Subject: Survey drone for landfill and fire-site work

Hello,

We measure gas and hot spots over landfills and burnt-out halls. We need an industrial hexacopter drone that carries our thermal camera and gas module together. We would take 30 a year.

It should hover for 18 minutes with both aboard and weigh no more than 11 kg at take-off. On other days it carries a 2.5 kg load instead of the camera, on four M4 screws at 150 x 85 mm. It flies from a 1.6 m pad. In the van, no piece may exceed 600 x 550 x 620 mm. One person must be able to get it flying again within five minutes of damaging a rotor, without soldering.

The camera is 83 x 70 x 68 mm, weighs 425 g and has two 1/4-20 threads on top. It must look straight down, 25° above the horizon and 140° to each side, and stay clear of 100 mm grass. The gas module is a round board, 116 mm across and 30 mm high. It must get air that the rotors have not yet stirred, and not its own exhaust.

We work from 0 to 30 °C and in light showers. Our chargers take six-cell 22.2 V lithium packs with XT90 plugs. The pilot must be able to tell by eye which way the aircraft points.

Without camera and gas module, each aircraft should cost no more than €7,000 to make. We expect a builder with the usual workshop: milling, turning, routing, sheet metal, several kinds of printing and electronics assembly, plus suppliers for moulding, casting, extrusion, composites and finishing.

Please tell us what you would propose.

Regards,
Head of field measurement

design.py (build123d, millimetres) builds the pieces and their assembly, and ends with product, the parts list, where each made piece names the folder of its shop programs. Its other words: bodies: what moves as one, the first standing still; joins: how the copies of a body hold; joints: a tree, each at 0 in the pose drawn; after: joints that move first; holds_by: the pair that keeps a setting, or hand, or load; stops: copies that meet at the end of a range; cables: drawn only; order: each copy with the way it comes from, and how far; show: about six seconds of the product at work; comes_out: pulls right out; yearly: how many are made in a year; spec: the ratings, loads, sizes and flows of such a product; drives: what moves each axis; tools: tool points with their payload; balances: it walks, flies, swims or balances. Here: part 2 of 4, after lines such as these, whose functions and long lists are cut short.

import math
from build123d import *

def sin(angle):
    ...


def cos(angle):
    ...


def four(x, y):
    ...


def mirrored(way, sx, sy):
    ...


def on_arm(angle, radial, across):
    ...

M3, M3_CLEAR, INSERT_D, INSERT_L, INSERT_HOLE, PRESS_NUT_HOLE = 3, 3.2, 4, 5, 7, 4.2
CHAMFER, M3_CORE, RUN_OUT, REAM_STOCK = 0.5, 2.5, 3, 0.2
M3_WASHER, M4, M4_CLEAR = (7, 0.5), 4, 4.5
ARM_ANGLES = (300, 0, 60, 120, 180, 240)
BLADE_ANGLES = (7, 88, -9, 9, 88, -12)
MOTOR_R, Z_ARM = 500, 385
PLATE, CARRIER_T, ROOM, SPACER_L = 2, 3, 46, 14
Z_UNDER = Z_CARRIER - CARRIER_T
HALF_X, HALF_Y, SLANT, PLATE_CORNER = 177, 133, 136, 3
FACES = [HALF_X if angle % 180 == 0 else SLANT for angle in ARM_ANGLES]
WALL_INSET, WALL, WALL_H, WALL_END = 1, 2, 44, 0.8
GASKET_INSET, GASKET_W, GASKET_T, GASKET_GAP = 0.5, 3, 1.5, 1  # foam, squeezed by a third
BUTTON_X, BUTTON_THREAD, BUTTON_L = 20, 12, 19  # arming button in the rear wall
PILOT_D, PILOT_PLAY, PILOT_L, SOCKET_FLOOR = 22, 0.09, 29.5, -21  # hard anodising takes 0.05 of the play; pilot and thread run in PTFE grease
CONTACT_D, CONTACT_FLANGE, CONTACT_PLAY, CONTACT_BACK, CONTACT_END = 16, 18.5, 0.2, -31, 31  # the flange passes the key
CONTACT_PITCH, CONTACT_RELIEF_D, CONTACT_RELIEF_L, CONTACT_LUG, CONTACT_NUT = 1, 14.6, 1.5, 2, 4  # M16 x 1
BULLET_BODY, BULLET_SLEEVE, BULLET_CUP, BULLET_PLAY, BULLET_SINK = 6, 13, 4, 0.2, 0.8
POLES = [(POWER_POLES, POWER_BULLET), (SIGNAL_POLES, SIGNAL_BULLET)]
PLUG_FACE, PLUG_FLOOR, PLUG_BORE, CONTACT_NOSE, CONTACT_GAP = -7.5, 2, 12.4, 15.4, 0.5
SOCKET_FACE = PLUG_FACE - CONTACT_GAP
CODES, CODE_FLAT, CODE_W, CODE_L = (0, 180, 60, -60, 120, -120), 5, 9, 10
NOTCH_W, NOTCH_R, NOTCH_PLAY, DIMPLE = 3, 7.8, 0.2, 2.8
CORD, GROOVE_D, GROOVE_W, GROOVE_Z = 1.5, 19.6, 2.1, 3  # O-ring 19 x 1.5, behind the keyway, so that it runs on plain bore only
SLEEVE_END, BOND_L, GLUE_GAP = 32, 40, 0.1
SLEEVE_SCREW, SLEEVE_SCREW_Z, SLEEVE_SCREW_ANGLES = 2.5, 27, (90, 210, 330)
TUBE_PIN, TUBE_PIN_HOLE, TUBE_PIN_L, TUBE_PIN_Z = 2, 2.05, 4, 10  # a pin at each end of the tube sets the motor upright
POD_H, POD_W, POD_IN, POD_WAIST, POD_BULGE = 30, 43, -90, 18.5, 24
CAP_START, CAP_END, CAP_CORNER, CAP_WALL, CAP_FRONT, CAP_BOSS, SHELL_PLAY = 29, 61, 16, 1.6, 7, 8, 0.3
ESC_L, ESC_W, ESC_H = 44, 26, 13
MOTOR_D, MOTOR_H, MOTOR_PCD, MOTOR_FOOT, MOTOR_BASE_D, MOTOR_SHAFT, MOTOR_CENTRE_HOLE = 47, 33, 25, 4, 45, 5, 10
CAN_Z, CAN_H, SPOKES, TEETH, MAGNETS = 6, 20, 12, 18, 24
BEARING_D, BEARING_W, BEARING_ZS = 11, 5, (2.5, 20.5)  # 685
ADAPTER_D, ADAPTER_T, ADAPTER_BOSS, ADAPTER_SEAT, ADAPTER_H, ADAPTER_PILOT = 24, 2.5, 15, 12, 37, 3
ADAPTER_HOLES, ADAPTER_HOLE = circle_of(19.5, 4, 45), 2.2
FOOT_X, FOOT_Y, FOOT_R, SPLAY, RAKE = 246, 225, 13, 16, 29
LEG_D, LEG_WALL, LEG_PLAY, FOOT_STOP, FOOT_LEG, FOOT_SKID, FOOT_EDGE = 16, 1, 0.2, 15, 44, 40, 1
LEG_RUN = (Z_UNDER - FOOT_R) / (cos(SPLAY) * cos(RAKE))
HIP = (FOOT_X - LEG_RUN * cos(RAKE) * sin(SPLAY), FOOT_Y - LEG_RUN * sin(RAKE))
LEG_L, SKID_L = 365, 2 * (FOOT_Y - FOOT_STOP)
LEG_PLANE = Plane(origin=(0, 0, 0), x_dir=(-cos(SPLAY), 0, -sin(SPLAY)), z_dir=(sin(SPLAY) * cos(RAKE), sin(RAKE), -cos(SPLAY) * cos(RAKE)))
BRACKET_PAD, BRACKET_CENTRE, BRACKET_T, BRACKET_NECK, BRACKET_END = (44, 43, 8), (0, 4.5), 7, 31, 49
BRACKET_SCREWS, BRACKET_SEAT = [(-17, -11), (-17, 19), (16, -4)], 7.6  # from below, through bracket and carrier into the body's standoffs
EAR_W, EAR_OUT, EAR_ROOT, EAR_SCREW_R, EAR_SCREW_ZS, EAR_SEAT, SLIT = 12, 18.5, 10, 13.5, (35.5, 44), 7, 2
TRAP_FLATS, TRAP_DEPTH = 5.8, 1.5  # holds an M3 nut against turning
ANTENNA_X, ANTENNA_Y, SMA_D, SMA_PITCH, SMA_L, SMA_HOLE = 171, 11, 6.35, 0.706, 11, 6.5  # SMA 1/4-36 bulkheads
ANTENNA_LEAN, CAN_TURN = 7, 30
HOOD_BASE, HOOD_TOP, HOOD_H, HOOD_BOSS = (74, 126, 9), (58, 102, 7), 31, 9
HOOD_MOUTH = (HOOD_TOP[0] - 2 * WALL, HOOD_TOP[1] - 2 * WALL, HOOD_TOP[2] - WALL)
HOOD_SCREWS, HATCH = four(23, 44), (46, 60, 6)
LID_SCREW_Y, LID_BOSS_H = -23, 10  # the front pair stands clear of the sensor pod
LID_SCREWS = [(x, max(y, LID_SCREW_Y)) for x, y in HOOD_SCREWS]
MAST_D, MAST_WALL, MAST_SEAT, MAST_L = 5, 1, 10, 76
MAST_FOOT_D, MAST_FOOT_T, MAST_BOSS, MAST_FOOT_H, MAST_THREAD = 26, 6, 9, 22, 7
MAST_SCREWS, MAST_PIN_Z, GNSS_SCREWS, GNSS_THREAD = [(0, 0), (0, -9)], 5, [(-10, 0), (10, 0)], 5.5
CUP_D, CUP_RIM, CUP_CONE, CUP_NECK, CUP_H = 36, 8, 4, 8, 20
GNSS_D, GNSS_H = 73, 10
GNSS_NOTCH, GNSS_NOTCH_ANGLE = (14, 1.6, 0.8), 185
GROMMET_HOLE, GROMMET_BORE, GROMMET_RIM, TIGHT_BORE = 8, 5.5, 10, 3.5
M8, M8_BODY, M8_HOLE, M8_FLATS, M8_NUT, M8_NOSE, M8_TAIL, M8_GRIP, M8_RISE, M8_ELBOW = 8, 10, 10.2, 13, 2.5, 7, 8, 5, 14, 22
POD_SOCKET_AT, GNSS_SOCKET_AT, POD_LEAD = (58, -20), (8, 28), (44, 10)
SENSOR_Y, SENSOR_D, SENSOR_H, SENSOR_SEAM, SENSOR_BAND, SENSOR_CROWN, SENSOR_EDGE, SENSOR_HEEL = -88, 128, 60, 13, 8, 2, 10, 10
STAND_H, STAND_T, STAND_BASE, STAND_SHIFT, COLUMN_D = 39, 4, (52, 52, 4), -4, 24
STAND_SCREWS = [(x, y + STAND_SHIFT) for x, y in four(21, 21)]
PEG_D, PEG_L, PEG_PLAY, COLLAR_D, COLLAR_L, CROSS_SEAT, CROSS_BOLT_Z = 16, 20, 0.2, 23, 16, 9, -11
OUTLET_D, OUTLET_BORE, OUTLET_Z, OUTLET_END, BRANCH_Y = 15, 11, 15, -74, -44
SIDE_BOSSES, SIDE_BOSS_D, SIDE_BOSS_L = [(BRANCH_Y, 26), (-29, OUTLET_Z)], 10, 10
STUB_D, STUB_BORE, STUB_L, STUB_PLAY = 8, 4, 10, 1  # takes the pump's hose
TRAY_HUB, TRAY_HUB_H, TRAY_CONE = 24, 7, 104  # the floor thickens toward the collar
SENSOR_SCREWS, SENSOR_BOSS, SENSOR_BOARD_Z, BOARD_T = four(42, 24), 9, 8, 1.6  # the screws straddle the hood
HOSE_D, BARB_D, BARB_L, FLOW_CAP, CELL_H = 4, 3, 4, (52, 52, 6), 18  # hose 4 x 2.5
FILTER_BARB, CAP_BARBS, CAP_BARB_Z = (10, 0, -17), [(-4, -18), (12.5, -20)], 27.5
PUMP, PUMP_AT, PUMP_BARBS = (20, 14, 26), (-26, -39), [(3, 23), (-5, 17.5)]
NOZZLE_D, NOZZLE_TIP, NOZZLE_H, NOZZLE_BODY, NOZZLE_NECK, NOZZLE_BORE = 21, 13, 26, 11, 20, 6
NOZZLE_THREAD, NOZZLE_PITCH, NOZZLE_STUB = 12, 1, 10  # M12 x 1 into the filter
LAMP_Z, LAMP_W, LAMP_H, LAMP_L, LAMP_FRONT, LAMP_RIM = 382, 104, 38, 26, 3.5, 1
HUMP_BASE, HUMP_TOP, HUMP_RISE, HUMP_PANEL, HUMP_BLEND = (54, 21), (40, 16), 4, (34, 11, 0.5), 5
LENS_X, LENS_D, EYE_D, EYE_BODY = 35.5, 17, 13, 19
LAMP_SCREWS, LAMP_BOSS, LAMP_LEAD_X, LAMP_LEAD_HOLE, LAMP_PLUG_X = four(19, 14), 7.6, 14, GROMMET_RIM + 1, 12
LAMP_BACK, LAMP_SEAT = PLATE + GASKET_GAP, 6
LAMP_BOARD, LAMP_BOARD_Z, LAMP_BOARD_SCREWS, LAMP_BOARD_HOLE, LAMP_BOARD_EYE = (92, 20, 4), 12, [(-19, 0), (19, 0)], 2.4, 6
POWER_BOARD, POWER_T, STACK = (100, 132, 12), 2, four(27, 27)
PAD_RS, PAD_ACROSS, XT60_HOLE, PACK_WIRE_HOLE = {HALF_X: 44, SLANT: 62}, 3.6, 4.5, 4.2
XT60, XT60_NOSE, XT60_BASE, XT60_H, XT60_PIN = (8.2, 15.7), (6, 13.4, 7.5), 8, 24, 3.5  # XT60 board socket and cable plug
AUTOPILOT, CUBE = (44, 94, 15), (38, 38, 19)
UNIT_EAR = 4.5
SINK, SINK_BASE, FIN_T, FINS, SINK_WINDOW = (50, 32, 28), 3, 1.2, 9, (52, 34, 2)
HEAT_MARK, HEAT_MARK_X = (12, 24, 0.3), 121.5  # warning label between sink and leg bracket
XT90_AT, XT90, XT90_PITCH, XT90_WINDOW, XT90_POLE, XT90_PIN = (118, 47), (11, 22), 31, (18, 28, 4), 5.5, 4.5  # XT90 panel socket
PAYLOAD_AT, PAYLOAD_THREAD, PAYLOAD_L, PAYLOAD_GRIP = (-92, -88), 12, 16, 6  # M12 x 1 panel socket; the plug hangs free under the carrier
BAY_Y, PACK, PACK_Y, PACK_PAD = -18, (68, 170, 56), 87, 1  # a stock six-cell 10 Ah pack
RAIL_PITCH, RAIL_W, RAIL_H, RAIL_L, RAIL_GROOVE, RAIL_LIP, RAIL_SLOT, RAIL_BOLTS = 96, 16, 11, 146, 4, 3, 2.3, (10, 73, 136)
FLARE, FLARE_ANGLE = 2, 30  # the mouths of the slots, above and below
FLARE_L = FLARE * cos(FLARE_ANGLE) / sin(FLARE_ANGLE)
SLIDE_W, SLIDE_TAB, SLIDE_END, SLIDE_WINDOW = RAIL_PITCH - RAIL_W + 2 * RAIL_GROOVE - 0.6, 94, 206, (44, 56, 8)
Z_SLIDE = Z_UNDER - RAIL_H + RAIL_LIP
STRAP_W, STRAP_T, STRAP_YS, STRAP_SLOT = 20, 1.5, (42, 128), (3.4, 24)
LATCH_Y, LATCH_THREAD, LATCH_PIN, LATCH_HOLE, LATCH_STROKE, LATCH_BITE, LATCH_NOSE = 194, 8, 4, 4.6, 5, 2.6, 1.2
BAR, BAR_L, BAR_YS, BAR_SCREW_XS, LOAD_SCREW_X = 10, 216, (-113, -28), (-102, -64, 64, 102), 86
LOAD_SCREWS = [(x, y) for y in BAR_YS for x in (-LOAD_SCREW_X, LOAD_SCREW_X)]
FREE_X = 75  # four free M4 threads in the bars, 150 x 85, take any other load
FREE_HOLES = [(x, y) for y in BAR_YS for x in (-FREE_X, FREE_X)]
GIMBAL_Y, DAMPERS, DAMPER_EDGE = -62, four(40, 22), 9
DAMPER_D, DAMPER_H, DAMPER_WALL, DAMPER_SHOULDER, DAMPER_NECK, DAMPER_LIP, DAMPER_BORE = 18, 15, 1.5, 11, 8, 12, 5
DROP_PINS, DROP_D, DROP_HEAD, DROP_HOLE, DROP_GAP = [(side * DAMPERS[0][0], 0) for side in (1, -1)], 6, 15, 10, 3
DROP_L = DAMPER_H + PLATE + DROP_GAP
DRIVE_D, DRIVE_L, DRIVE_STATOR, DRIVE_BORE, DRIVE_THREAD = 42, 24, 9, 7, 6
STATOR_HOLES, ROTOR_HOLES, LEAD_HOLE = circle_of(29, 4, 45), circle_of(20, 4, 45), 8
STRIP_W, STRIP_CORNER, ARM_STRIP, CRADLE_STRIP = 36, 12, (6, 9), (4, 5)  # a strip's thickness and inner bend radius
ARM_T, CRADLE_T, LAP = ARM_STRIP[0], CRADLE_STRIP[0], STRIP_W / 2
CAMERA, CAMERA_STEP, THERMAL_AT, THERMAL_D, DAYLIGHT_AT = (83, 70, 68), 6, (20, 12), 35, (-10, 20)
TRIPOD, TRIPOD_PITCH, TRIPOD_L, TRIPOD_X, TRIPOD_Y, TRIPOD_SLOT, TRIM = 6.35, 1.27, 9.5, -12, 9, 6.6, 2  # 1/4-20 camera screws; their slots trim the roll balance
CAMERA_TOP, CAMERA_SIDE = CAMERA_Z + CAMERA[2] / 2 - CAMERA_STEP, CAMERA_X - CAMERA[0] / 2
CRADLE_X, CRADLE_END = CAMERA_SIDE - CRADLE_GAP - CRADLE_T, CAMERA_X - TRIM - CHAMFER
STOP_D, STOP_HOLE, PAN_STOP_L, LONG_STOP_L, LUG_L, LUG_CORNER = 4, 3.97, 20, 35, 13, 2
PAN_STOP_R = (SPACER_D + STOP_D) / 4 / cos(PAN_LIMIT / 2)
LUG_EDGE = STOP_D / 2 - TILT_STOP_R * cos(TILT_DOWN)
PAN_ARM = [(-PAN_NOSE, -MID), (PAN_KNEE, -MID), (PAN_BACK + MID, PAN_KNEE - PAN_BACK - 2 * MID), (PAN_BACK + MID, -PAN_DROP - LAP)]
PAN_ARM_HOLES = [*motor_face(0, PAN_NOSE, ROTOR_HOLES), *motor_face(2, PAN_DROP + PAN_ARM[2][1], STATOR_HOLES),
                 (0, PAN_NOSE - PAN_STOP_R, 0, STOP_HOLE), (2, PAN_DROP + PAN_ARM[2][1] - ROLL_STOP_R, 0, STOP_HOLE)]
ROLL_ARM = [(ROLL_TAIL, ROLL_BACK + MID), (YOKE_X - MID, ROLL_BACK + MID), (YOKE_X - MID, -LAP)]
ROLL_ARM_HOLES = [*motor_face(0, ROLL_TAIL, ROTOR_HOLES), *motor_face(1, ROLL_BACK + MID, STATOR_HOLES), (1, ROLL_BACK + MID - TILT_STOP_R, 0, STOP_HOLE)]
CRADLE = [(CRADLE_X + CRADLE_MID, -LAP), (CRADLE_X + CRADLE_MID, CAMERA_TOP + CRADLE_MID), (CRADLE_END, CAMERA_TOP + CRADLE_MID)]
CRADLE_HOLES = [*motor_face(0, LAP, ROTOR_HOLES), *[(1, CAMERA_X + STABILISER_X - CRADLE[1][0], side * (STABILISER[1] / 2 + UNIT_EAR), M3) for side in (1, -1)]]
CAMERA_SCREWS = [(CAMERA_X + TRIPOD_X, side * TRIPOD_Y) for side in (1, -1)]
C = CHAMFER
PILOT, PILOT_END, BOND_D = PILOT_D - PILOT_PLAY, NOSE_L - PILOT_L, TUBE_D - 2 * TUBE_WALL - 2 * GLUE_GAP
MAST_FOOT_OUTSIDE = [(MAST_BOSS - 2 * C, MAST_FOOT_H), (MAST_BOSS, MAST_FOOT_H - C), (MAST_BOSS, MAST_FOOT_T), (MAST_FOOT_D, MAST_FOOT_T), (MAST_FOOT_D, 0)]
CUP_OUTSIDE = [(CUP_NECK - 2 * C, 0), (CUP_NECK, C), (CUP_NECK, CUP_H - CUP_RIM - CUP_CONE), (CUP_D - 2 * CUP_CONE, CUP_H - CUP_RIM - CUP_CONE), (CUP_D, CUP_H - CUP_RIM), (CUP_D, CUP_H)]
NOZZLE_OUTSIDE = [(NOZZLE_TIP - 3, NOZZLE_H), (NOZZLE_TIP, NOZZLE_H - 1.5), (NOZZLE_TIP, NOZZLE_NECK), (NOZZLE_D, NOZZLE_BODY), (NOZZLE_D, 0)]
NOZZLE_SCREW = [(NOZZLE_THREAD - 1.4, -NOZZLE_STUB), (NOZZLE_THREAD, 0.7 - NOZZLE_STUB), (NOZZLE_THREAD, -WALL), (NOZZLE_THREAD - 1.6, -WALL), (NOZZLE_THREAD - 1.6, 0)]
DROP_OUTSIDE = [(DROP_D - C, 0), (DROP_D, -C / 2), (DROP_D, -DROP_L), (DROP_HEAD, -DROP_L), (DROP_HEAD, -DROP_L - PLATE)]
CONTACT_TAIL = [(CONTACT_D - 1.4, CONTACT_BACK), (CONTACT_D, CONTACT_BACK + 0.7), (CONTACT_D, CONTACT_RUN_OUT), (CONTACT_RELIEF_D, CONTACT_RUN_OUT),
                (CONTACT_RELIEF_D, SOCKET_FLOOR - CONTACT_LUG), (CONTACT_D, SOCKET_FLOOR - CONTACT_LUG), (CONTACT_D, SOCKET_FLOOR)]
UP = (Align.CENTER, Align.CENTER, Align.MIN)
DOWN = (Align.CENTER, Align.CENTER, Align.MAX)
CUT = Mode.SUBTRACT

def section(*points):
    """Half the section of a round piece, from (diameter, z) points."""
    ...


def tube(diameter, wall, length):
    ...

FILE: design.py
def make_motor_bell():
    rim, shaft, inner = CAN_Z + CAN_H, MOTOR_SHAFT - 0.02, BEARING_ZS[1] + BEARING_W + 0.1
    with BuildPart() as bell:
        revolve(section((0, 0.6), (shaft, 0.6), (shaft, 1.6), (7, 1.6), (7, 2.4), (shaft, 2.4), (shaft, inner), (7, inner), (7, 28), (41, 28), (42, rim), (MOTOR_D, rim),
                        (MOTOR_D, 29.5), (45, 30.5), (25, MOTOR_H), (shaft, MOTOR_H), (shaft, MOTOR_H + 2), (0, MOTOR_H + 2)), Axis.Z)
        with BuildSketch(Plane.XY.offset(rim)):
            with PolarLocations(17, SPOKES):
                Trapezoid(8, 7, 75, rotation=90)
        extrude(amount=MOTOR_H, mode=CUT)
        with BuildSketch(Plane.XY.offset(28.5)):
            with PolarLocations(22, SPOKES):
                Trapezoid(10.2, 4, 75, rotation=90)
        extrude(amount=MOTOR_H, mode=CUT)
        with Locations(ADAPTER_HOLES):
            Hole(1)
    return bell.part


def make_speed_controller():
    with BuildPart() as esc:
        Box(ESC_L, ESC_W, ESC_H, align=UP)
        fillet(esc.edges().filter_by(Axis.Z), 2)
        with Locations((0, 0, ESC_H)):
            with GridLocations(0, 3.6, 1, 6):
                Box(ESC_L - 14, 1.8, 3, align=DOWN, mode=CUT)
    return esc.part


def band(width, height, thickness, depth):
    """A tie or strap, closed round a width (x) and a height (z)."""
    with BuildPart() as piece:
        with BuildSketch(Plane.XZ):
            RectangleRounded(width + 2 * thickness, height + 2 * thickness, thickness)
            Rectangle(width, height, mode=CUT)
        extrude(amount=depth / 2, both=True)
    return piece.part


def make_socket_insulator():
    flange = PILOT_END - CONTACT_GAP
    with BuildPart() as insulator:
        revolve(section((0, CONTACT_BACK), *CONTACT_TAIL, (CONTACT_FLANGE, SOCKET_FLOOR), (CONTACT_FLANGE, flange), (CONTACT_NOSE, flange),
                        (CONTACT_NOSE, SOCKET_FACE - C), (CONTACT_NOSE - 2 * C, SOCKET_FACE), (0, SOCKET_FACE)), Axis.Z)
        with Locations((0, SHELL_PLAY - CODE_FLAT, flange)):  # the flat that lets the coding tongue pass
            Box(CONTACT_D, CONTACT_D, CONTACT_D, align=(Align.CENTER, Align.MAX, Align.MIN), mode=CUT)
        with BuildSketch(Plane.XY.offset(SOCKET_FLOOR)):  # the lug that takes one of the socket's notches
            with Locations((NOTCH_R - NOTCH_W / 2, 0)):
                SlotCenterToCenter(NOTCH_W, NOTCH_W - NOTCH_PLAY)
        extrude(amount=-CONTACT_LUG)
        for poles, (_, body, _, lead) in POLES:
            with Locations([(x, y, SOCKET_FACE) for x, y in poles]):
                CounterBoreHole(lead / 2, (body + BULLET_PLAY) / 2, BULLET_SINK + BULLET_SLEEVE)
    return insulator.part


def make_plug_insulator():
    d = CONTACT_D - CONTACT_PLAY
    with BuildPart() as insulator:
        revolve(section((0, PLUG_FACE), (d, PLUG_FACE), (d, CONTACT_END - C), (d - 2 * C, CONTACT_END), (PLUG_BORE, CONTACT_END), (PLUG_BORE, PLUG_FLOOR), (0, PLUG_FLOOR)), Axis.Z)
        with BuildSketch(Plane.XY.offset(PLUG_FACE)):  # the coding tongue lies against the spigot's bore
            Circle(d / 2)
            with Locations((0, -CODE_FLAT)):
                Rectangle(CODE_W, d, align=(Align.CENTER, Align.MAX), mode=Mode.INTERSECT)
        extrude(amount=-CODE_L)
        for poles, (_, body, _, lead) in POLES:
            with Locations([(x, y, PLUG_FACE) for x, y in poles]):
                Cylinder((body + BULLET_PLAY) / 2, BULLET_BODY, align=UP, mode=CUT)
                Cylinder(lead / 2, PLUG_FLOOR - PLUG_FACE, align=UP, mode=CUT)
        for angle in CODES:  # the sleeve screws' tips hold it loosely, so that it finds the socket's insulator
            with Locations(Plane(origin=(0, 0, SLEEVE_SCREW_Z), z_dir=(-sin(angle), cos(angle), 0))):
                Cylinder(DIMPLE / 2, d, align=UP, mode=CUT)
    return insulator.part


def bullet_pin(pin, body, length):
    """The pin points down from z = 0; the solder cup is on top."""
    with BuildPart() as contact:
        revolve(section((0, -length), (pin - 2 * C, -length), (pin, C - length), (pin, 0), (body, 0), (body, BULLET_BODY),
                        (pin, BULLET_BODY), (pin, BULLET_BODY - BULLET_CUP), (0, BULLET_BODY - BULLET_CUP)), Axis.Z)
    return contact.part


def bullet_sleeve(pin, body, length):
    """The mouth is at z = 0; the solder cup is underneath."""
    with BuildPart() as contact:
        Cylinder(body / 2, BULLET_SLEEVE, align=DOWN)
        CounterSinkHole(pin / 2 - 0.01, pin / 2 + 0.2, length, 90)  # it grips the slit pin
        with Locations((0, 0, -BULLET_SLEEVE)):
            Cylinder(pin / 2, BULLET_CUP, align=UP, mode=CUT)
    return contact.part


# ---------------------------------------------------------------- landing gear

def make_leg_bracket_a():
    """The origin is where the leg's axis meets the carrier plate."""
    with BuildPart() as bracket:
        with BuildSketch(Plane.XY.offset(-BRACKET_T)) as pad:
            with Locations(BRACKET_CENTRE):
                RectangleRounded(*BRACKET_PAD)
        extrude(amount=BRACKET_T)
        with BuildSketch(LEG_PLANE.offset(BRACKET_NECK)) as neck:
            RectangleRounded(2 * FOOT_R + 0.6, 2 * FOOT_R + 0.6, FOOT_R - 1)
        loft([pad.sketch, neck.sketch])
        with BuildSketch(LEG_PLANE.offset(BRACKET_NECK)):
            Circle(FOOT_R)
            Rectangle(EAR_OUT, EAR_W, align=(Align.MIN, Align.CENTER))
        extrude(amount=BRACKET_END - BRACKET_NECK)
        with BuildSketch(LEG_PLANE.offset(EAR_ROOT)):  # the ear runs on into the pad as a rib
            Rectangle(EAR_OUT, EAR_W, align=(Align.MIN, Align.CENTER))
        extrude(amount=BRACKET_NECK - EAR_ROOT)
        with BuildSketch(LEG_PLANE.offset(LEG_RUN - FOOT_STOP - LEG_L)):
            Circle((LEG_D + LEG_PLAY) / 2)
        extrude(amount=BRACKET_END, mode=CUT)
        with Locations(LEG_PLANE):
            with Locations((0, 0, BRACKET_NECK - 5)):
                Box(2 * EAR_OUT, SLIT, BRACKET_END, align=(Align.MIN, Align.CENTER, Align.MIN), mode=CUT)
            with Locations((0, 0, BRACKET_END)):
                Cone(LEG_D / 2 - 1, LEG_D / 2 + 1, 2, align=DOWN, mode=CUT)
            with Locations([Location((EAR_SCREW_R, 0, z), (90, 0, 0)) for z in EAR_SCREW_ZS]):
                Cylinder(M3_CLEAR / 2 + 0.1, 2 * EAR_W, mode=CUT)
                with Locations((0, 0, -EAR_W)):
                    Cylinder(EAR_SEAT / 2, EAR_W, mode=CUT)
        with BuildSketch(Plane(LEG_PLANE.origin, LEG_PLANE.x_dir, -LEG_PLANE.y_dir).offset(EAR_W / 2 - TRAP_DEPTH)):
            with Locations([(EAR_SCREW_R, z) for z in EAR_SCREW_ZS]):
                RegularPolygon(TRAP_FLATS / 2, 6, major_radius=False)
        extrude(amount=EAR_W, mode=CUT)
        with Locations([(x, y, -BRACKET_T) for x, y in BRACKET_SCREWS]):
            Cylinder(M3_CLEAR / 2 + 0.1, BRACKET_T, align=UP, mode=CUT)
            Cylinder(BRACKET_SEAT / 2, BRACKET_END, align=DOWN, mode=CUT)
    return bracket.part


def make_leg_bracket_b():
    with BuildPart() as bracket:
        add(make_leg_bracket_a())
        mirror(about=Plane.XZ, mode=Mode.REPLACE)
    return bracket.part


def make_foot():
    """The skid leaves along x, the leg rises toward y."""
    sockets = [(Plane.YZ, FOOT_SKID), (Plane(origin=(0, 0, 0), x_dir=(0, 0, 1), z_dir=(sin(RAKE), cos(RAKE), 0)), FOOT_LEG)]
    with BuildPart() as foot:
        Sphere(FOOT_R, rotation=(0, 0, 60))
        for (plane, length), radius in zip(sockets, (FOOT_R - 0.5, FOOT_R - 0.2)):
            with Locations(plane):
                Cylinder(radius, length, align=UP)
        fillet([edge for plane, length in sockets for edge in foot.faces().sort_by_distance(plane.offset(length).origin)[0].edges()], FOOT_EDGE)
        for plane, length in sockets:
            with Locations(plane.offset(length)):
                CounterSinkHole((LEG_D + LEG_PLAY) / 2, LEG_D / 2 + 0.8, length - FOOT_STOP, 90)
    return foot.part


def make_leg():
    return tube(LEG_D, LEG_WALL, LEG_L)


def make_skid():
    return tube(LEG_D, LEG_WALL, SKID_L)


def make_antenna_socket():
    with BuildPart() as socket:
        Box(8, 8, 8, align=UP)
        Cylinder(SMA_D / 2, SMA_L, align=DOWN)
    return socket.part


def make_rod_antenna():
    with BuildPart() as antenna:
        Cylinder(4.5, 18, align=DOWN)
        Cylinder(SMA_D / 2, 6, align=DOWN, mode=CUT)
        with Locations(Location((0, 0, -19), (0, -ANTENNA_LEAN, 0))):
            Cylinder(6.5, 7)
            Cone(4.2, 4.8, 106, align=DOWN)
    return antenna.part


def make_antenna_stem():
    with BuildPart() as stem:
        Cylinder(4.5, 12, align=DOWN)
        Cylinder(SMA_D / 2, 6, align=DOWN, mode=CUT)
        with Locations(Location((0, 0, -11), (0, -ANTENNA_LEAN, 0))):
            Cylinder(2.3, 80, align=DOWN)
            with Locations((0, 0, -80)):
                Cylinder(3.5, 20, align=DOWN)
    return stem.part


def make_antenna_cap():
    with BuildPart() as cap:
        revolve(section((0, 0), (18, 0), (24, -2), (24, -5), (0, -5)), Axis.Z)
    return cap.part


def make_antenna_can():
    with BuildPart() as can:
        revolve(section((0, -5), (19, -5), (16, -35), (13, -37), (0, -37)), Axis.Z)
    return can.part


# ---------------------------------------------------------------- hood, navigation antenna, sensor pod

def make_hood():
    with BuildPart() as hood:
        for wall, mode in ((0, Mode.ADD), (WALL, CUT)):
            for z, (w, l, r) in ((0, HOOD_BASE), (HOOD_H, HOOD_TOP)):
                with BuildSketch(Plane.XY.offset(z)):
                    RectangleRounded(w - 2 * wall, l - 2 * wall, r - wall)
            loft(mode=mode)
        with Locations(HOOD_SCREWS):
            Cylinder(HOOD_BOSS / 2 + 0.5, HOOD_H, align=UP)
        with Locations([(x, y, HOOD_H) for x, y in LID_SCREWS[2:]]):
            Cylinder(HOOD_BOSS / 2 + 0.5, LID_BOSS_H, align=DOWN)
        with BuildSketch(Plane.XZ.offset(-LID_SCREW_Y)):  # ribs from these bosses to the wall
            x, wall, lean = LID_SCREWS[0][0], (HOOD_TOP[0] - WALL) / 2, (HOOD_BASE[0] - HOOD_TOP[0]) / 2 / HOOD_H
            Polygon((x, HOOD_H), (x, HOOD_H - LID_BOSS_H), (wall + lean * LID_BOSS_H, HOOD_H - LID_BOSS_H), (wall, HOOD_H), align=None)
            mirror(about=Plane.YZ)
        extrude(amount=HOOD_BOSS / 2 - 1, both=True)
        with Locations([(x, y, 0) for x, y in HOOD_SCREWS] + [(x, y, HOOD_H) for x, y in LID_SCREWS]):
            Cylinder(INSERT_D / 2, 2 * INSERT_HOLE, mode=CUT)
        with BuildSketch(Plane.XY.offset(HOOD_H)):  # room for the gasket; the lid stops on the bosses
            RectangleRounded(*HOOD_BASE)
            RectangleRounded(*HOOD_MOUTH, mode=CUT)
        extrude(amount=-GASKET_GAP, mode=CUT)
    return hood.part


def make_lid_gasket():
    with BuildPart() as gasket:
        with BuildSketch():
            RectangleRounded(*HOOD_TOP)
            RectangleRounded(*HOOD_MOUTH, mode=CUT)
        extrude(amount=GASKET_T)
    return gasket.part


def make_hood_lid():
    with BuildPart() as lid:
        with BuildSketch():
            RectangleRounded(*HOOD_TOP)
        extrude(amount=PLATE)
        with Locations(LID_SCREWS + MAST_SCREWS):
            Hole(M3_CLEAR / 2)
        with Locations(GNSS_SOCKET_AT):
            Hole(M8_HOLE / 2)
    return lid.part


def make_mast_foot():
    with BuildPart() as foot:
        revolve(section(*MAST_FOOT_OUTSIDE, (M3, 0), (M3, MAST_THREAD), (M3_CORE, MAST_THREAD), (M3_CORE, MAST_FOOT_H - MAST_SEAT),
                        (MAST_D + GLUE_GAP, MAST_FOOT_H - MAST_SEAT), (MAST_D + GLUE_GAP, MAST_FOOT_H)), Axis.Z)
        with Locations(MAST_SCREWS[1]):
            Hole(M3 / 2)
        with Locations(Plane(origin=(0, 0, MAST_FOOT_H - MAST_SEAT + MAST_PIN_Z), z_dir=(0, 1, 0))):
            Cylinder(TUBE_PIN_HOLE / 2, MAST_BOSS, align=UP, mode=CUT)
    return foot.part


def make_mast():
    with BuildPart() as mast:
        add(tube(MAST_D, MAST_WALL, MAST_L))
        with Locations([Plane(origin=(0, 0, z), z_dir=(0, 1, 0)) for z in (MAST_PIN_Z, MAST_L - MAST_PIN_Z)]):
            Cylinder(TUBE_PIN_HOLE / 2, MAST_D, align=UP, mode=CUT)
    return mast.part


def make_mast_cup():
    with BuildPart() as cup:
        revolve(section(*CUP_OUTSIDE, (0, CUP_H), (0, MAST_SEAT), (MAST_D + GLUE_GAP, MAST_SEAT), (MAST_D + GLUE_GAP, 0)), Axis.Z)
        with Locations(GNSS_SCREWS):
            Hole(M3_CLEAR / 2)
        with Locations(Plane(origin=(0, 0, MAST_SEAT - MAST_PIN_Z), z_dir=(0, 1, 0))):
            Cylinder(TUBE_PIN_HOLE / 2, CUP_NECK, align=UP, mode=CUT)
    return cup.part


def make_gnss_antenna():
    with BuildPart() as puck:
        Cylinder(GNSS_D / 2, GNSS_H, align=UP)
        chamfer(puck.edges().filter_by(GeomType.CIRCLE).sort_by(Axis.Z)[0], 2)
        fillet(puck.edges().filter_by(GeomType.CIRCLE).sort_by(Axis.Z)[-1], 1)
        length, width, depth = GNSS_NOTCH
        with Locations(Location((*on_arm(GNSS_NOTCH_ANGLE, GNSS_D / 2, 0), GNSS_H), (0, 0, GNSS_NOTCH_ANGLE))):
            Box(2 * length, width, 2 * depth, mode=CUT)
            Box(2 * depth, width, 2 * GNSS_H, mode=CUT)
        with Locations(GNSS_SCREWS):
            Cylinder(M3 / 2, GNSS_THREAD, align=UP, mode=CUT)
    return puck.part


def make_roof_socket():
    """It comes from below with its leads on; z = 0 is the top of the plate."""
    floor = M8_NOSE - M8_GRIP - C
    with BuildPart() as socket:
        revolve(section((0, -M8_TAIL), (M8, -M8_TAIL), (M8, -PLATE), (M8_BODY, -PLATE), (M8_BODY, M8_NOSE), (M8, M8_NOSE), (M8, floor), (0, floor)), Axis.Z)
        with BuildSketch(Plane.XY.offset(-PLATE)):
            RegularPolygon(M8_FLATS / 2, 6, major_radius=False)
        extrude(amount=-M8_NUT)
    return socket.part


def make_roof_plug():
    """Its lead leaves along x."""
    with BuildPart() as plug:
        revolve(section((0, -M8_GRIP), (M8, -M8_GRIP), (M8, 0), (M8_BODY, 0), (M8_BODY, 8), (9, 8), (9, M8_RISE + 4), (7, M8_RISE + 5), (0, M8_RISE + 5)), Axis.Z)
        with Locations(Plane(origin=(0, 0, M8_RISE), z_dir=(1, 0, 0))):
            Cone(4, 2.6, M8_ELBOW, align=UP)
    return plug.part


def make_pod_stand():
    shoulder = STAND_H - COLLAR_L
    with BuildPart() as stand:
        with BuildSketch():
            with Locations((0, STAND_SHIFT)):
                RectangleRounded(*STAND_BASE)
        extrude(amount=STAND_T)
        revolve(section((0, 0), (COLUMN_D, 0), (COLUMN_D, shoulder), (PEG_D, shoulder), (PEG_D, shoulder + PEG_L - 1), (PEG_D - 2, shoulder + PEG_L), (0, shoulder + PEG_L)), Axis.Z)
        fillet(stand.edges().filter_by(GeomType.CIRCLE).filter_by_position(Axis.Z, shoulder - C, shoulder + C).sort_by(SortBy.RADIUS)[0], 1)
        with BuildSketch(Plane.XZ):
            with Locations((0, OUTLET_Z)):
                Circle(OUTLET_D / 2)
        extrude(amount=-OUTLET_END)
        with BuildSketch(Plane.YZ):
            with Locations(SIDE_BOSSES):
                Circle(SIDE_BOSS_D / 2)
        extrude(amount=-SIDE_BOSS_L)
        with Locations((0, BRANCH_Y, OUTLET_Z)):
            Cylinder(OUTLET_D / 2 - 0.5, STAND_H - OUTLET_Z, align=UP)
            Cylinder((STUB_D + STUB_PLAY) / 2, STAND_H, align=UP, mode=CUT)
        with BuildSketch(Plane.XZ.offset(-OUTLET_END)):
            with Locations((0, OUTLET_Z)):
                Circle(OUTLET_BORE / 2)
        extrude(amount=OUTLET_END - BRANCH_Y - OUTLET_D / 2, mode=CUT)
        with Locations(Plane.YZ.shift_origin((0, 0, STAND_H + CROSS_BOLT_Z))):
            Cylinder(M3_CLEAR / 2 + 0.1, COLUMN_D, mode=CUT)
        with Locations(STAND_SCREWS):
            Hole(M3_CLEAR / 2 + 0.1)
    return stand.part

def make_sensor_tray():
    r, lip = SENSOR_D / 2 - 0.5, SENSOR_D / 2 - WALL - SHELL_PLAY
    with BuildPart() as tray:
        with BuildSketch(Plane.XZ) as half:
            Polygon((0, 0), (r, 0), (r, SENSOR_SEAM), (lip, SENSOR_SEAM), (lip, SENSOR_SEAM + 4), (lip - 1.5, SENSOR_SEAM + 4), (lip - 1.5, WALL), (0, WALL), align=None)
            fillet(half.vertices().sort_by_distance((r, 0, 0))[0], SENSOR_HEEL)
            fillet(half.vertices().sort_by_distance((lip - 1.5, WALL, 0))[0], SENSOR_HEEL - WALL)
        revolve(axis=Axis.Z)
        revolve(section((0, 0), (TRAY_CONE, 0), (TRAY_CONE, WALL), (TRAY_HUB, TRAY_HUB_H), (0, TRAY_HUB_H)), Axis.Z)
        Cylinder(COLLAR_D / 2, COLLAR_L, align=DOWN)
        with Locations(Plane.YZ.shift_origin((0, 0, CROSS_BOLT_Z))):
            Cylinder(CROSS_SEAT / 2, COLUMN_D)
            Cylinder(M3_CLEAR / 2 + 0.1, COLUMN_D, mode=CUT)
        with Locations(Location((0, 0, -COLLAR_L), (180, 0, 0))):
            CounterSinkHole((PEG_D + PEG_PLAY) / 2, PEG_D / 2 + 1, PEG_L + C, 90)
        with BuildSketch(Plane.XZ):
            with Locations((0, -COLLAR_L)):
                SlotOverall(2 * (COLLAR_L - C), SLIT, rotation=90)
        extrude(amount=COLLAR_D, both=True, mode=CUT)
        with Locations((*POD_LEAD, TRAY_HUB_H)):
            CounterBoreHole(GROMMET_HOLE / 2, GROMMET_RIM / 2 + C, TRAY_HUB_H - PLATE)
        with Locations((0, BRANCH_Y, -STUB_L)):
            Cylinder(STUB_D / 2, STUB_L + SENSOR_BOARD_Z - 1, align=UP)
            Hole(STUB_BORE / 2)
        with Locations(SENSOR_SCREWS):
            Cylinder(SENSOR_BOSS / 2 + 0.5, SENSOR_BOARD_Z, align=UP)
            Cylinder(3.2, 3.5, align=UP, mode=CUT)
            Hole(M3_CLEAR / 2 + 0.1)
    return tray.part


def make_sensor_dome():
    r, flat, step = SENSOR_D / 2, NOZZLE_D / 2 + 4, SENSOR_SEAM + SENSOR_BAND
    with BuildPart() as dome:
        with BuildSketch(Plane.XZ) as half:
            Polygon((0, SENSOR_H), (0, SENSOR_H - WALL), (flat, SENSOR_H - WALL), (r - WALL, SENSOR_H - WALL - SENSOR_CROWN), (r - WALL, SENSOR_SEAM), (r, SENSOR_SEAM),
                    (r, step), (r - 0.6, step + 0.6), (r - 0.6, SENSOR_H - SENSOR_CROWN), (flat, SENSOR_H), align=None)
            fillet(half.vertices().sort_by_distance((r, SENSOR_H, 0))[0], SENSOR_EDGE)
            fillet(half.vertices().sort_by_distance((r - WALL, SENSOR_H - WALL - SENSOR_CROWN, 0))[0], SENSOR_EDGE - 1)
        revolve(axis=Axis.Z)
        Hole(NOZZLE_THREAD / 2 + SHELL_PLAY)
        with Locations([(x, y, SENSOR_BOARD_Z + BOARD_T) for x, y in SENSOR_SCREWS]):
            Cylinder(SENSOR_BOSS / 2, SENSOR_H - SENSOR_CROWN - 1 - SENSOR_BOARD_Z - BOARD_T, align=UP)
            Cylinder(INSERT_D / 2, INSERT_HOLE + 1, align=UP, mode=CUT)
    return dome.part


def make_nozzle():
    with BuildPart() as nozzle:
        revolve(section(*NOZZLE_OUTSIDE, *NOZZLE_SCREW[::-1], (NOZZLE_BORE, -NOZZLE_STUB), (NOZZLE_BORE, NOZZLE_H)), Axis.Z)
    return nozzle.part


def make_air_filter():
    with BuildPart() as holder:
        revolve(section((NOZZLE_THREAD, 0), (18, 0), (18, -8), (28, -9), (28, -13), (7, -14.5), (7, -20), (0, -20), (0, -10), (NOZZLE_THREAD, -10)), Axis.Z)
        with Locations(Plane(origin=FILTER_BARB, z_dir=(1, 0, 0))):
            Cylinder(BARB_D / 2, FILTER_BARB[0], align=DOWN)
    return holder.part


def make_gas_module():
    with BuildPart() as module:
        Cylinder(SENSOR_D / 2 - 6, BOARD_T, align=UP)
        with Locations(SENSOR_SCREWS):
            Hole(M3_CLEAR / 2)
        with Locations((0, BRANCH_Y)):
            Hole(STUB_D / 2)
        with GridLocations(25, 25, 2, 2):
            Cylinder(10, CELL_H, align=UP)
        with BuildSketch(Plane.XY.offset(CELL_H)):
            RectangleRounded(*FLOW_CAP[:2], 6)
        extrude(amount=FLOW_CAP[2])
        for (x, y), way in zip(CAP_BARBS, ((-1, 0, 0), (0, -1, 0))):  # inlet and outlet elbows
            with Locations((x, y, CAP_BARB_Z + BARB_D / 2 + 0.5)):
                Cylinder(BARB_D / 2 + 0.5, FLOW_CAP[2], align=DOWN)
            with Locations(Plane(origin=(x, y, CAP_BARB_Z), z_dir=way)):
                Cylinder(BARB_D / 2, BARB_L, align=UP)
    return module.part


def case(size):
    """The housing of a bought unit, on z = 0."""
    with BuildPart() as unit:
        Box(*size, align=UP)
        fillet(unit.edges().filter_by(Axis.Z), 2)
        chamfer(unit.faces().sort_by(Axis.Z)[-1].edges(), 0.8)
    return unit.part


def eared_case(size):
    """A bought unit that is screwed down from above by two ears."""
    with BuildPart() as unit:
        add(case(size))
        with BuildSketch():
            SlotCenterToCenter(size[1] + 2 * UNIT_EAR, 2 * UNIT_EAR, rotation=90)
        extrude(amount=PLATE)
        with GridLocations(0, size[1] + 2 * UNIT_EAR, 1, 2):
            Hole(M3_CLEAR / 2)
    return unit.part


def make_air_pump():
    with BuildPart() as pump:
        add(case(PUMP))
        with BuildSketch(Plane.YZ.offset(PUMP[0] / 2)):
            with Locations(PUMP_BARBS):
                Circle(BARB_D / 2)
        extrude(amount=BARB_L)
    return pump.part


def make_heat_sink():
    with BuildPart() as sink:
        Box(*SINK[:2], SINK_BASE, align=DOWN)
        with GridLocations((SINK[0] - FIN_T) / (FINS - 1), 0, FINS, 1):
            Box(FIN_T, *SINK[1:], align=DOWN)
    return sink.part


def make_heat_mark():
    with BuildPart() as mark:
        with BuildSketch():
            RectangleRounded(*HEAT_MARK[:2], 1)
        extrude(amount=HEAT_MARK[2])
    return mark.part


def make_arm_outlet():
    with BuildPart() as socket:
        with BuildSketch():
            RectangleRounded(*XT60, 1)
        extrude(amount=XT60_BASE)
        with Locations((0, 0, XT60_BASE)):
            Box(*XT60_NOSE, align=UP)
        with GridLocations(0, 2 * PAD_ACROSS, 1, 2):
            Cylinder(XT60_HOLE / 2 - 0.05, POWER_T + 1, align=DOWN)
            with Locations((0, 0, XT60_BASE + XT60_NOSE[2])):
                Cylinder(XT60_PIN / 2 - 0.01, XT60_BASE, align=DOWN, mode=CUT)  # pushed on by hand, the sleeves grip the slit pins
    return socket.part


def make_arm_plug():
    with BuildPart() as plug:
        with BuildSketch(Plane.XY.offset(XT60_BASE)):
            RectangleRounded(*XT60, 1)
        extrude(amount=XT60_H - XT60_BASE)
        with Locations((0, 0, XT60_BASE)):
            Box(*[size + 0.2 for size in XT60_NOSE], align=UP, mode=CUT)
            with GridLocations(0, 2 * PAD_ACROSS, 1, 2):
                with Locations((0, 0, 1)):
                    Cylinder(XT60_PIN / 2, XT60_BASE, align=UP)
    return plug.part


def make_autopilot():
    with BuildPart() as unit:
        add(case(AUTOPILOT))
        with Locations((0, 0, AUTOPILOT[2])):
            add(case(CUBE))
    return unit.part


def make_battery_socket():
    with BuildPart() as socket:
        with BuildSketch():
            SlotOverall(XT90_PITCH + 8, XT90[0] + 3, rotation=90)
        extrude(amount=4)
        with BuildSketch(Plane.XY.offset(-12)):
            RectangleRounded(*XT90, 2)
        extrude(amount=20)
        with BuildSketch(Plane.XY.offset(-12)):
            RectangleRounded(XT90[0] - 2, XT90[1] - 2, 1)
        extrude(amount=10, mode=CUT)
        with Locations([(0, side * XT90_POLE, -11) for side in (1, -1)]):
            Cylinder(XT90_PIN / 2, 10, align=UP)
        with GridLocations(0, XT90_PITCH, 1, 2):
            Hole(M3 / 2)
    return socket.part


def make_battery_plug():
    with BuildPart() as plug:
        with BuildSketch():
            RectangleRounded(XT90[0] - 2.2, XT90[1] - 2.2, 1)
            with GridLocations(0, 2 * XT90_POLE, 1, 2):
                Circle(XT90_PIN / 2 - 0.01, mode=CUT)  # pushed on by hand, the sleeves grip the slit pins
        extrude(amount=10)
        with BuildSketch():
            RectangleRounded(*XT90, 2)
        extrude(amount=-24)
    return plug.part


def make_payload_socket():
    with BuildPart() as socket:
        revolve(section((0, 6), (10, 6), (10, 2), (15, 2), (15, 0), (PAYLOAD_THREAD, 0), (PAYLOAD_THREAD, -PAYLOAD_L), (0, -PAYLOAD_L)), Axis.Z)
    return socket.part


def make_payload_plug():
    with BuildPart() as plug:
        revolve(section((0, -PAYLOAD_GRIP), (PAYLOAD_THREAD, -PAYLOAD_GRIP), (PAYLOAD_THREAD, 0), (15, 0), (15, -16), (12, -17), (12, -24), (6, -28), (0, -28)), Axis.Z)
    return plug.part


def make_grommet(bore=GROMMET_BORE):
    with BuildPart() as grommet:
        revolve(section((bore, -1.2), (GROMMET_RIM, -1.2), (GROMMET_RIM, 0), (GROMMET_HOLE, 0), (GROMMET_HOLE, PLATE),
                        (GROMMET_RIM, PLATE), (GROMMET_RIM, PLATE + 1.2), (bore, PLATE + 1.2)), Axis.Z)
    return grommet.part


# ---------------------------------------------------------------- lamp

def make_lamp_housing():
    inside = LAMP_L - LAMP_FRONT
    with BuildPart() as housing:
        with BuildSketch(Plane.XY.offset(LAMP_BACK)):
            SlotOverall(LAMP_W, LAMP_H)
        extrude(amount=LAMP_L - LAMP_BACK)
        fillet(housing.faces().sort_by(Axis.Z)[-1].edges(), 1.5)
        for size, height in ((HUMP_BASE, LAMP_H / 2 - 1), (HUMP_TOP, LAMP_H / 2 + HUMP_RISE)):
            with BuildSketch(Plane.XZ.offset(-height)):
                with Locations((0, LAMP_BACK)):
                    Rectangle(*size, align=(Align.CENTER, Align.MIN))
        loft()
        fillet(housing.edges().filter_by(Axis.Z).filter_by_position(Axis.Y, LAMP_H / 2 - C, LAMP_H).filter_by(lambda edge: abs(edge.center().X) < HUMP_BASE[0] / 2), HUMP_BLEND)
        with Locations((0, LAMP_H / 2 + HUMP_RISE, LAMP_BACK + HUMP_TOP[1] / 2)):
            Box(HUMP_PANEL[0], 2 * HUMP_PANEL[2], HUMP_PANEL[1], mode=CUT)
        with BuildSketch(Plane.XY.offset(LAMP_L)):
            SlotOverall(LAMP_W - 7, LAMP_H - 7)
        extrude(amount=-LAMP_RIM, mode=CUT)
        with BuildSketch():
            SlotOverall(LAMP_W - 2 * WALL, LAMP_H - 2 * WALL)
            with Locations(LAMP_SCREWS):
                Circle(LAMP_BOSS / 2, mode=CUT)
        extrude(amount=inside, mode=CUT)
        with BuildSketch(Plane.XY.offset(LAMP_BOARD_Z + BOARD_T)):  # bosses for the board
            with Locations(LAMP_BOARD_SCREWS):
                Circle(2.7)
                Circle(0.85, mode=CUT)
        extrude(amount=inside - LAMP_BOARD_Z - BOARD_T)
        with Locations([(x, y, PLATE) for x, y in LAMP_SCREWS]):
            Cylinder(LAMP_SEAT / 2, GASKET_GAP, align=UP)  # stops for the gasket
            Cylinder(INSERT_D / 2, INSERT_HOLE, align=UP, mode=CUT)
        with GridLocations(2 * LENS_X, 0, 2, 1):
            Hole(LENS_D / 2 + GLUE_GAP)
        Hole(EYE_D / 2 + GLUE_GAP)
    return housing.part


def make_lamp_back():
    with BuildPart() as plate:
        with BuildSketch():
            SlotOverall(LAMP_W, LAMP_H)
        extrude(amount=PLATE)
        with Locations(LAMP_SCREWS):
            Hole(M3_CLEAR / 2)
        with Locations((LAMP_LEAD_X, 0)):
            Hole(GROMMET_HOLE / 2)
    return plate.part


def make_lamp_gasket():
    with BuildPart() as gasket:
        with BuildSketch():
            SlotOverall(LAMP_W, LAMP_H)
            SlotOverall(LAMP_W - 2 * WALL, LAMP_H - 2 * WALL, mode=CUT)
        extrude(amount=GASKET_T)
    return gasket.part


def make_lamp_board():
    with BuildPart() as board:
        with BuildSketch():
            RectangleRounded(*LAMP_BOARD)
        extrude(amount=BOARD_T)
        with Locations(LAMP_BOARD_SCREWS):
            Hole(LAMP_BOARD_HOLE / 2)
        Hole(LAMP_BOARD_EYE / 2)
    return board.part


def make_lamp_lens():
    top = LAMP_L - LAMP_RIM - LAMP_BOARD_Z - BOARD_T
    with BuildPart() as lens:
        revolve(section((0, 3.5), (7.5, 3.5), (7.5, 0), (9.5, 0), (LENS_D, top - 4), (LENS_D, top), (0, top)), Axis.Z)
    return lens.part


def make_pilot_camera():
    body = LAMP_L - LAMP_FRONT - LAMP_BOARD_Z - BOARD_T
    with BuildPart() as camera:
        Box(EYE_BODY, EYE_BODY, body - 1, align=DOWN)
        revolve(section((0, 0), (EYE_D, 0), (EYE_D, 9), (EYE_D - 2, 10), (8, 10), (7, 9), (0, 9.5)), Axis.Z)
    return camera.part


# ---------------------------------------------------------------- batteries

def make_battery_rail():
    """It hangs from z = 0 and runs along x."""
    with BuildPart() as rail:
        with BuildSketch(Plane.YZ):
            Rectangle(RAIL_W, RAIL_H, align=(Align.CENTER, Align.MAX))
            with Locations([(side * RAIL_W / 2, RAIL_LIP - RAIL_H) for side in (1, -1)]):
                Rectangle(2 * RAIL_GROOVE, RAIL_SLOT, align=(Align.CENTER, Align.MIN), mode=CUT)
        extrude(amount=RAIL_L)
        for side in (1, -1):
            with BuildSketch(Plane.XZ.offset(side * RAIL_W / 2)):
                low, high = RAIL_LIP - RAIL_H, RAIL_LIP - RAIL_H + RAIL_SLOT
                Polygon((RAIL_L - FLARE_L, low), (RAIL_L, low - FLARE), (RAIL_L, high + FLARE), (RAIL_L - FLARE_L, high), align=None)
            extrude(amount=RAIL_GROOVE, both=True, mode=CUT)
        with Locations([(x, 0) for x in RAIL_BOLTS]):
            Hole(M3_CLEAR / 2)
    return rail.part


def make_battery_slide():
    w, tab = SLIDE_W / 2, SLIDE_TAB / 2
    half = [(w - 3, 0), (w, 6), (w, RAIL_L), (tab, RAIL_L), (tab, RAIL_L + 14), (16, SLIDE_END)]
    with BuildPart() as slide:
        with BuildSketch():
            Polygon(*half, *[(-x, y) for x, y in half[::-1]], align=None)
            with Locations([(side * (w + 0.6), RAIL_L - 1.9) for side in (1, -1)]):
                Circle(2, mode=CUT)  # relief at the shoulder
            with Locations((0, PACK_Y)):
                RectangleRounded(*SLIDE_WINDOW, mode=CUT)
            with Locations([(side * (PACK[0] + STRAP_T) / 2, y) for side in (1, -1) for y in STRAP_YS]):
                SlotOverall(STRAP_SLOT[1], STRAP_SLOT[0], rotation=90, mode=CUT)
        extrude(amount=PLATE)
        with Locations((0, LATCH_Y)):
            Hole(LATCH_THREAD / 2 + 0.1)
    return slide.part


def make_battery_pad():
    with BuildPart() as pad:
        with BuildSketch():
            RectangleRounded(PACK[0] - 4, PACK[1] - 20, 5)
            RectangleRounded(*SLIDE_WINDOW, mode=CUT)
        extrude(amount=PACK_PAD)
    return pad.part


def make_battery():
    with BuildPart() as pack:
        Box(*PACK, align=DOWN)
        fillet(pack.edges(), 3)
    return pack.part


def make_latch_body():
    with BuildPart() as body:
        with BuildSketch():
            RegularPolygon(5, 6, major_radius=False)
        extrude(amount=-10)
        Cylinder(LATCH_THREAD / 2, 7, align=UP)
        Hole(LATCH_PIN / 2 + 0.03)
        with Locations((0, 0, -2)):
            Cylinder(3.05, LATCH_STROKE + 1.5, align=DOWN, mode=CUT)
    return body.part


def make_latch_pin():
    tip = Z_UNDER + LATCH_BITE - Z_SLIDE
    with BuildPart() as pin:
        revolve(section((0, tip), (LATCH_PIN, tip), (LATCH_PIN, -2), (6, -2), (6, -3.5), (LATCH_PIN, -3.5), (LATCH_PIN, -10.1), (10, -10.1),
                        (10, -17), (16, -20), (16, -24), (13, -26), (0, -26)), Axis.Z)
        fillet(pin.edges().filter_by(GeomType.CIRCLE).sort_by(Axis.Z)[-1], LATCH_NOSE)
    return pin.part


# ---------------------------------------------------------------- load mount and gimbal

def make_load_bar():
    with BuildPart() as bar:
        Box(BAR_L, BAR, BAR, align=DOWN)
        with Locations([(x, 0) for x in (*BAR_SCREW_XS, -LOAD_SCREW_X, LOAD_SCREW_X)]):
            Hole(M3 / 2)
        with GridLocations(2 * FREE_X, 0, 2, 1):
            Hole(M4 / 2)
    return bar.part


def make_load_plate():
    """The origin lies on the pan axis."""
    front, rear = (y - GIMBAL_Y for y in BAR_YS)
    x, ear, w = DAMPERS[0][0] + DAMPER_EDGE, LOAD_SCREW_X + 7, 7
    half = [(ear, front - w), (ear, front + w), (x + 14, front + w), (x, front + w + 14), (x, rear - w - 14), (x + 14, rear - w), (ear, rear - w), (ear, rear + w)]
    with BuildPart() as plate:
        with BuildSketch() as outline:
            Polygon(*half, *[(-u, v) for u, v in half[::-1]], align=None)
            fillet(outline.vertices(), 5)
            with Locations((0, (front + rear) / 2)):
                RectangleRounded(50, 60, 10, mode=CUT)
        extrude(amount=PLATE)
        with Locations(DROP_PINS + [(u, v - GIMBAL_Y) for u, v in LOAD_SCREWS]):
            Hole(M3_CLEAR / 2)
        with Locations([(u, v - GIMBAL_Y) for u, v in FREE_HOLES]):
            Hole(M4_CLEAR / 2)
        with Locations(DAMPERS):
            Hole(DAMPER_NECK / 2)
    return plate.part


def make_gimbal_plate():
    x, y = DAMPERS[0]
    with BuildPart() as plate:
        with BuildSketch() as outline:
            Rectangle(2 * x, 2 * y)
            Circle(y + DAMPER_EDGE + PLATE)
            with Locations(DROP_PINS):
                SlotCenterToCenter(2 * y, 2 * DAMPER_EDGE, rotation=90)
            fillet(outline.vertices().filter_by(lambda v: abs(abs(v.Y) - y) < 0.01 and abs(v.X) < x), PLATE_CORNER)
        extrude(amount=PLATE)
        for places, diameter in ((STATOR_HOLES + [(0, PAN_STOP_R)], M3_CLEAR), ([(0, 0)], LEAD_HOLE), (DAMPERS, DAMPER_NECK), (DROP_PINS, DROP_HOLE)):
            with Locations(places):
                Hole(diameter / 2)
    return plate.part


def make_damper():
    """The origin is the middle of the ball; each neck is buttoned through a plate."""
    ball, shoulder, neck, lip, bore = (d / 2 for d in (DAMPER_D, DAMPER_SHOULDER, DAMPER_NECK, DAMPER_LIP, DAMPER_BORE))
    seat = DAMPER_H / 2
    end = [(shoulder, seat), (neck, seat), (neck, seat + PLATE), (lip, seat + PLATE), (lip - 1, seat + 2 * PLATE), (bore, seat + 2 * PLATE), (bore, seat)]
    with BuildPart() as damper:
        with BuildSketch(Plane.XZ):
            with BuildLine():
                for side in (1, -1):
                    Polyline(*[(r, side * z) for r, z in end])
                ThreePointArc((shoulder, seat), (ball, 0), (shoulder, -seat))
                ThreePointArc((bore, seat), (ball - DAMPER_WALL, 0), (bore, -seat))
            make_face()
        revolve(axis=Axis.Z)
    return damper.part


def make_drop_pin():
    """It hangs from z = 0."""
    with BuildPart() as pin:
        revolve(section(*DROP_OUTSIDE, (M3_CLEAR, -DROP_L - PLATE), (M3_CLEAR, 0)), Axis.Z)
    return pin.part


def hole_plane(path, leg, along, across):
    """At a hole of a bent strip, in the middle of its thickness."""
    start = Vector(*path[leg])
    way = (Vector(*path[leg + 1]) - start).normalized()
    return Plane(origin=start + way * along + Vector(0, 0, across), z_dir=way.cross(Vector(0, 0, 1)))


def bent_strip(path, holes, thickness, bend):
    with BuildPart() as strip:
        with BuildSketch():
            with BuildLine():
                FilletPolyline(*path, radius=bend + thickness / 2)
            trace(line_width=thickness)
        extrude(amount=LAP, both=True)
        for end in (path[0], path[-1]):
            fillet([strip.edges().sort_by_distance((*end, side * LAP)).sort_by(lambda e: (e.center() - Vector(*end, side * LAP)).length)[0] for side in (1, -1)], STRIP_CORNER)
        for *place, diameter in holes:
            with Locations(hole_plane(path, *place)):
                Cylinder(diameter / 2, 2 * thickness, mode=CUT)
    return strip.part


def make_pan_arm():
    return bent_strip(PAN_ARM, PAN_ARM_HOLES, *ARM_STRIP)


def make_roll_arm():
    return bent_strip(ROLL_ARM, ROLL_ARM_HOLES, *ARM_STRIP)


def make_cradle():
    """y is up and z forward."""
    with BuildPart() as cradle:
        add(bent_strip(CRADLE, CRADLE_HOLES, *CRADLE_STRIP))
        with BuildSketch(Plane.YZ.offset(CRADLE_X)) as lug:
            Polygon((-LAP - LUG_L, LUG_EDGE), (STRIP_CORNER - LAP, LUG_EDGE), (STRIP_CORNER - LAP, LAP), (-LAP - LUG_L, LAP), align=None)
            fillet(lug.vertices().group_by(Axis.X)[0], LUG_CORNER)
        extrude(amount=CRADLE_T)
        with BuildSketch(Plane.XZ.offset(-CAMERA_TOP)):
            with Locations(CAMERA_SCREWS):
                SlotCenterToCenter(2 * TRIM, TRIPOD_SLOT)
        extrude(amount=-CRADLE_T, mode=CUT)
    return cradle.part


def make_cable_bush(length):
    with BuildPart() as bush:
        revolve(section((6, 1), (10, 1), (10, 0), (LEAD_HOLE - GLUE_GAP, 0), (LEAD_HOLE - GLUE_GAP, -length), (6, -length)), Axis.Z)
    return bush.part


def make_gimbal_stator():
    with BuildPart() as stator:
        revolve(section((10.06, 0), (DRIVE_D - 1, 0), (DRIVE_D, C), (DRIVE_D, DRIVE_STATOR), (35, DRIVE_STATOR), (35, 17), (10.06, 17)), Axis.Z)
        with Locations(STATOR_HOLES):
            Cylinder(M3 / 2, DRIVE_THREAD + 0.5, align=UP, mode=CUT)
    return stator.part


def make_gimbal_rotor():
    with BuildPart() as rotor:
        revolve(section((DRIVE_BORE, 0.5), (10, 0.5), (10, 17.1), (36, 17.1), (36, DRIVE_STATOR + C), (DRIVE_D, DRIVE_STATOR + C), (DRIVE_D, DRIVE_L - 1), (DRIVE_D - 2, DRIVE_L), (DRIVE_BORE, DRIVE_L)), Axis.Z)
        with Locations([(x, y, DRIVE_L) for x, y in ROTOR_HOLES]):
            Cylinder(M3 / 2, DRIVE_THREAD + 0.5, align=DOWN, mode=CUT)
    return rotor.part


def make_camera():
    """The origin is the middle of its box; it looks along -y, and the thermal side stands higher."""
    face = Plane.XZ.offset(CAMERA[1] / 2)
    with BuildPart() as camera:
        Box(*CAMERA)
        with Locations((0, 0, CAMERA[2] / 2)):
            Box(CAMERA[0], CAMERA[1], CAMERA_STEP, align=(Align.MAX, Align.CENTER, Align.MAX), mode=CUT)
        chamfer(camera.edges().filter_by(lambda edge: not (abs(edge.center().X) < 0.01 and edge.center().Z > 0)), 1.5)
        with Locations(face):
            with Locations(THERMAL_AT):
                Cylinder(THERMAL_D / 2 - 2.5, 2, align=DOWN, mode=CUT)
            with Locations(DAYLIGHT_AT):
                Cone(2.5, 5, 2, align=DOWN, mode=CUT)
            with Locations((-18, -12)):
                with GridLocations(0, 5, 1, 4):
                    Box(28, 2, 1.6, mode=CUT)
        with Locations([(TRIPOD_X, side * TRIPOD_Y, CAMERA[2] / 2 - CAMERA_STEP) for side in (1, -1)]):
            Cylinder(TRIPOD / 2, TRIPOD_L, align=DOWN, mode=CUT)
    return camera.part


# ---------------------------------------------------------------- standard parts

def cap_screw(d, length):
    head, key = {2: (3.8, 1.5), 3: (5.5, 2.5)}[d]
    with BuildPart() as screw:
        revolve(section((0, -length), (d, -length), (d, 0), (head, 0), (head, 0.9 * d), (head - 0.2 * d, d), (0, d)), Axis.Z)
        with BuildSketch(Plane.XY.offset(d)):
            RegularPolygon(key / 2, 6, major_radius=False)
        extrude(amount=-d / 2, mode=CUT)
    return screw.part


def button_screw(d, length):
    head, height, key = {2.2: (4.2, 1.8, 1.2), 2.5: (4.7, 1.4, 1.5), 2.9: (5.5, 2.4, 1.6), 3: (5.7, 1.65, 2), TRIPOD: (11.1, 3.3, 4)}[d]
    with BuildPart() as screw:
        revolve(section((0, -length), (d, -length), (d, 0), (head, 0), (head, 0.2), (0.85 * head, 0.55 * height), (0.45 * head, height), (0, height)), Axis.Z)
        with BuildSketch(Plane.XY.offset(height)):
            RegularPolygon(key / 2, 6, major_radius=False)
        extrude(amount=-0.6 * height, mode=CUT)
    return screw.part


def hex_bolt(d, flats, head, length):
    with BuildPart() as bolt:
        with BuildSketch():
            RegularPolygon(flats / 2, 6, major_radius=False)
        extrude(amount=head)
        Cylinder(d / 2, length, align=DOWN)
    return bolt.part


def hex_nut(d, flats, height, collar=0):
    with BuildPart() as nut:
        with BuildSketch():
            RegularPolygon(flats / 2, 6, major_radius=False)
        extrude(amount=height)
        if collar:
            with Locations((0, 0, height)):
                Cone(0.47 * flats, 0.4 * flats, collar, align=UP)
        Hole(d / 2)
    return nut.part


def make_insert():
    with BuildPart() as insert:
        Cylinder(INSERT_D / 2, INSERT_L, align=DOWN)
        Hole(M3 / 2)
    return insert.part


def make_press_nut():
    with BuildPart() as nut:
        revolve(section((M3, -1.5), (PRESS_NUT_HOLE, -1.5), (PRESS_NUT_HOLE, 0), (5.6, 0), (5.6, 1.5), (M3, 1.5)), Axis.Z)
    return nut.part


def dowel(d, length):
    with BuildPart() as pin:
        Cylinder(d / 2, length, align=UP)
        chamfer(pin.edges().filter_by(GeomType.CIRCLE), d / 10)
    return pin.part


def o_ring(bore):
    with BuildPart() as ring:
        Torus((bore + CORD) / 2, CORD / 2)
    return ring.part


def make_led():
    with BuildPart() as led:
        revolve(section((0, 0), (5.8, 0), (5.8, 1), (5, 1), (5, 6.1), (0, 6.1)), Axis.Z)
        with Locations((0, 0, 6.1)):
            Sphere(2.49)
        Box(3, 0.5, 4, align=DOWN)
    return led.part


def make_button():
    with BuildPart() as button:
        revolve(section((0, -BUTTON_L), (9, -BUTTON_L), (9, -10), (BUTTON_THREAD, -10), (BUTTON_THREAD, 0), (14, 0), (13, 1.5), (9, 1.5), (9, 3), (0, 3)), Axis.Z)
    return button.part


# ---------------------------------------------------------------- places

FLIP = Rot(180, 0, 0)
ARMS = [Rot(0, 0, angle) * Pos(0, 0, Z_ARM) for angle in ARM_ANGLES]
ROOTS = [arm * Pos(face, 0, 0) * Location(Plane.YZ) for arm, face in zip(ARMS, FACES)]
PODS = [arm * Pos(MOTOR_R, 0, 0) for arm in ARMS]
MOTORS = [pod * Pos(0, 0, POD_H / 2 + PLATE) for pod in PODS]
ROTORS = [motor * Rot(0, 0, blade - angle) for motor, blade, angle in zip(MOTORS, BLADE_ANGLES, ARM_ANGLES)]
SEAT = MOTOR_H + ADAPTER_SEAT
CORNERS = four(1, 1)
FEET = [Location(Plane(origin=(sx * FOOT_X, sy * FOOT_Y, FOOT_R), x_dir=(0, -sy, 0), z_dir=(-sy * cos(SPLAY), 0, -sx * sy * sin(SPLAY)))) for sx, sy in CORNERS]
LEGS = [foot * Rot(0, 0, -RAKE) * Rot(-90, 0, 0) for foot in FEET]
EAR_BOLTS = [Location(Plane(origin=(sx * (HIP[0] + p.X), sy * (HIP[1] + p.Y), Z_UNDER + p.Z), x_dir=mirrored(LEG_PLANE.x_dir, sx, sy), z_dir=mirrored(LEG_PLANE.y_dir, sx, sy)))
             for sx, sy in CORNERS for p in [LEG_PLANE.from_local_coords((EAR_SCREW_R, EAR_W / 2, z)) for z in EAR_SCREW_ZS]]
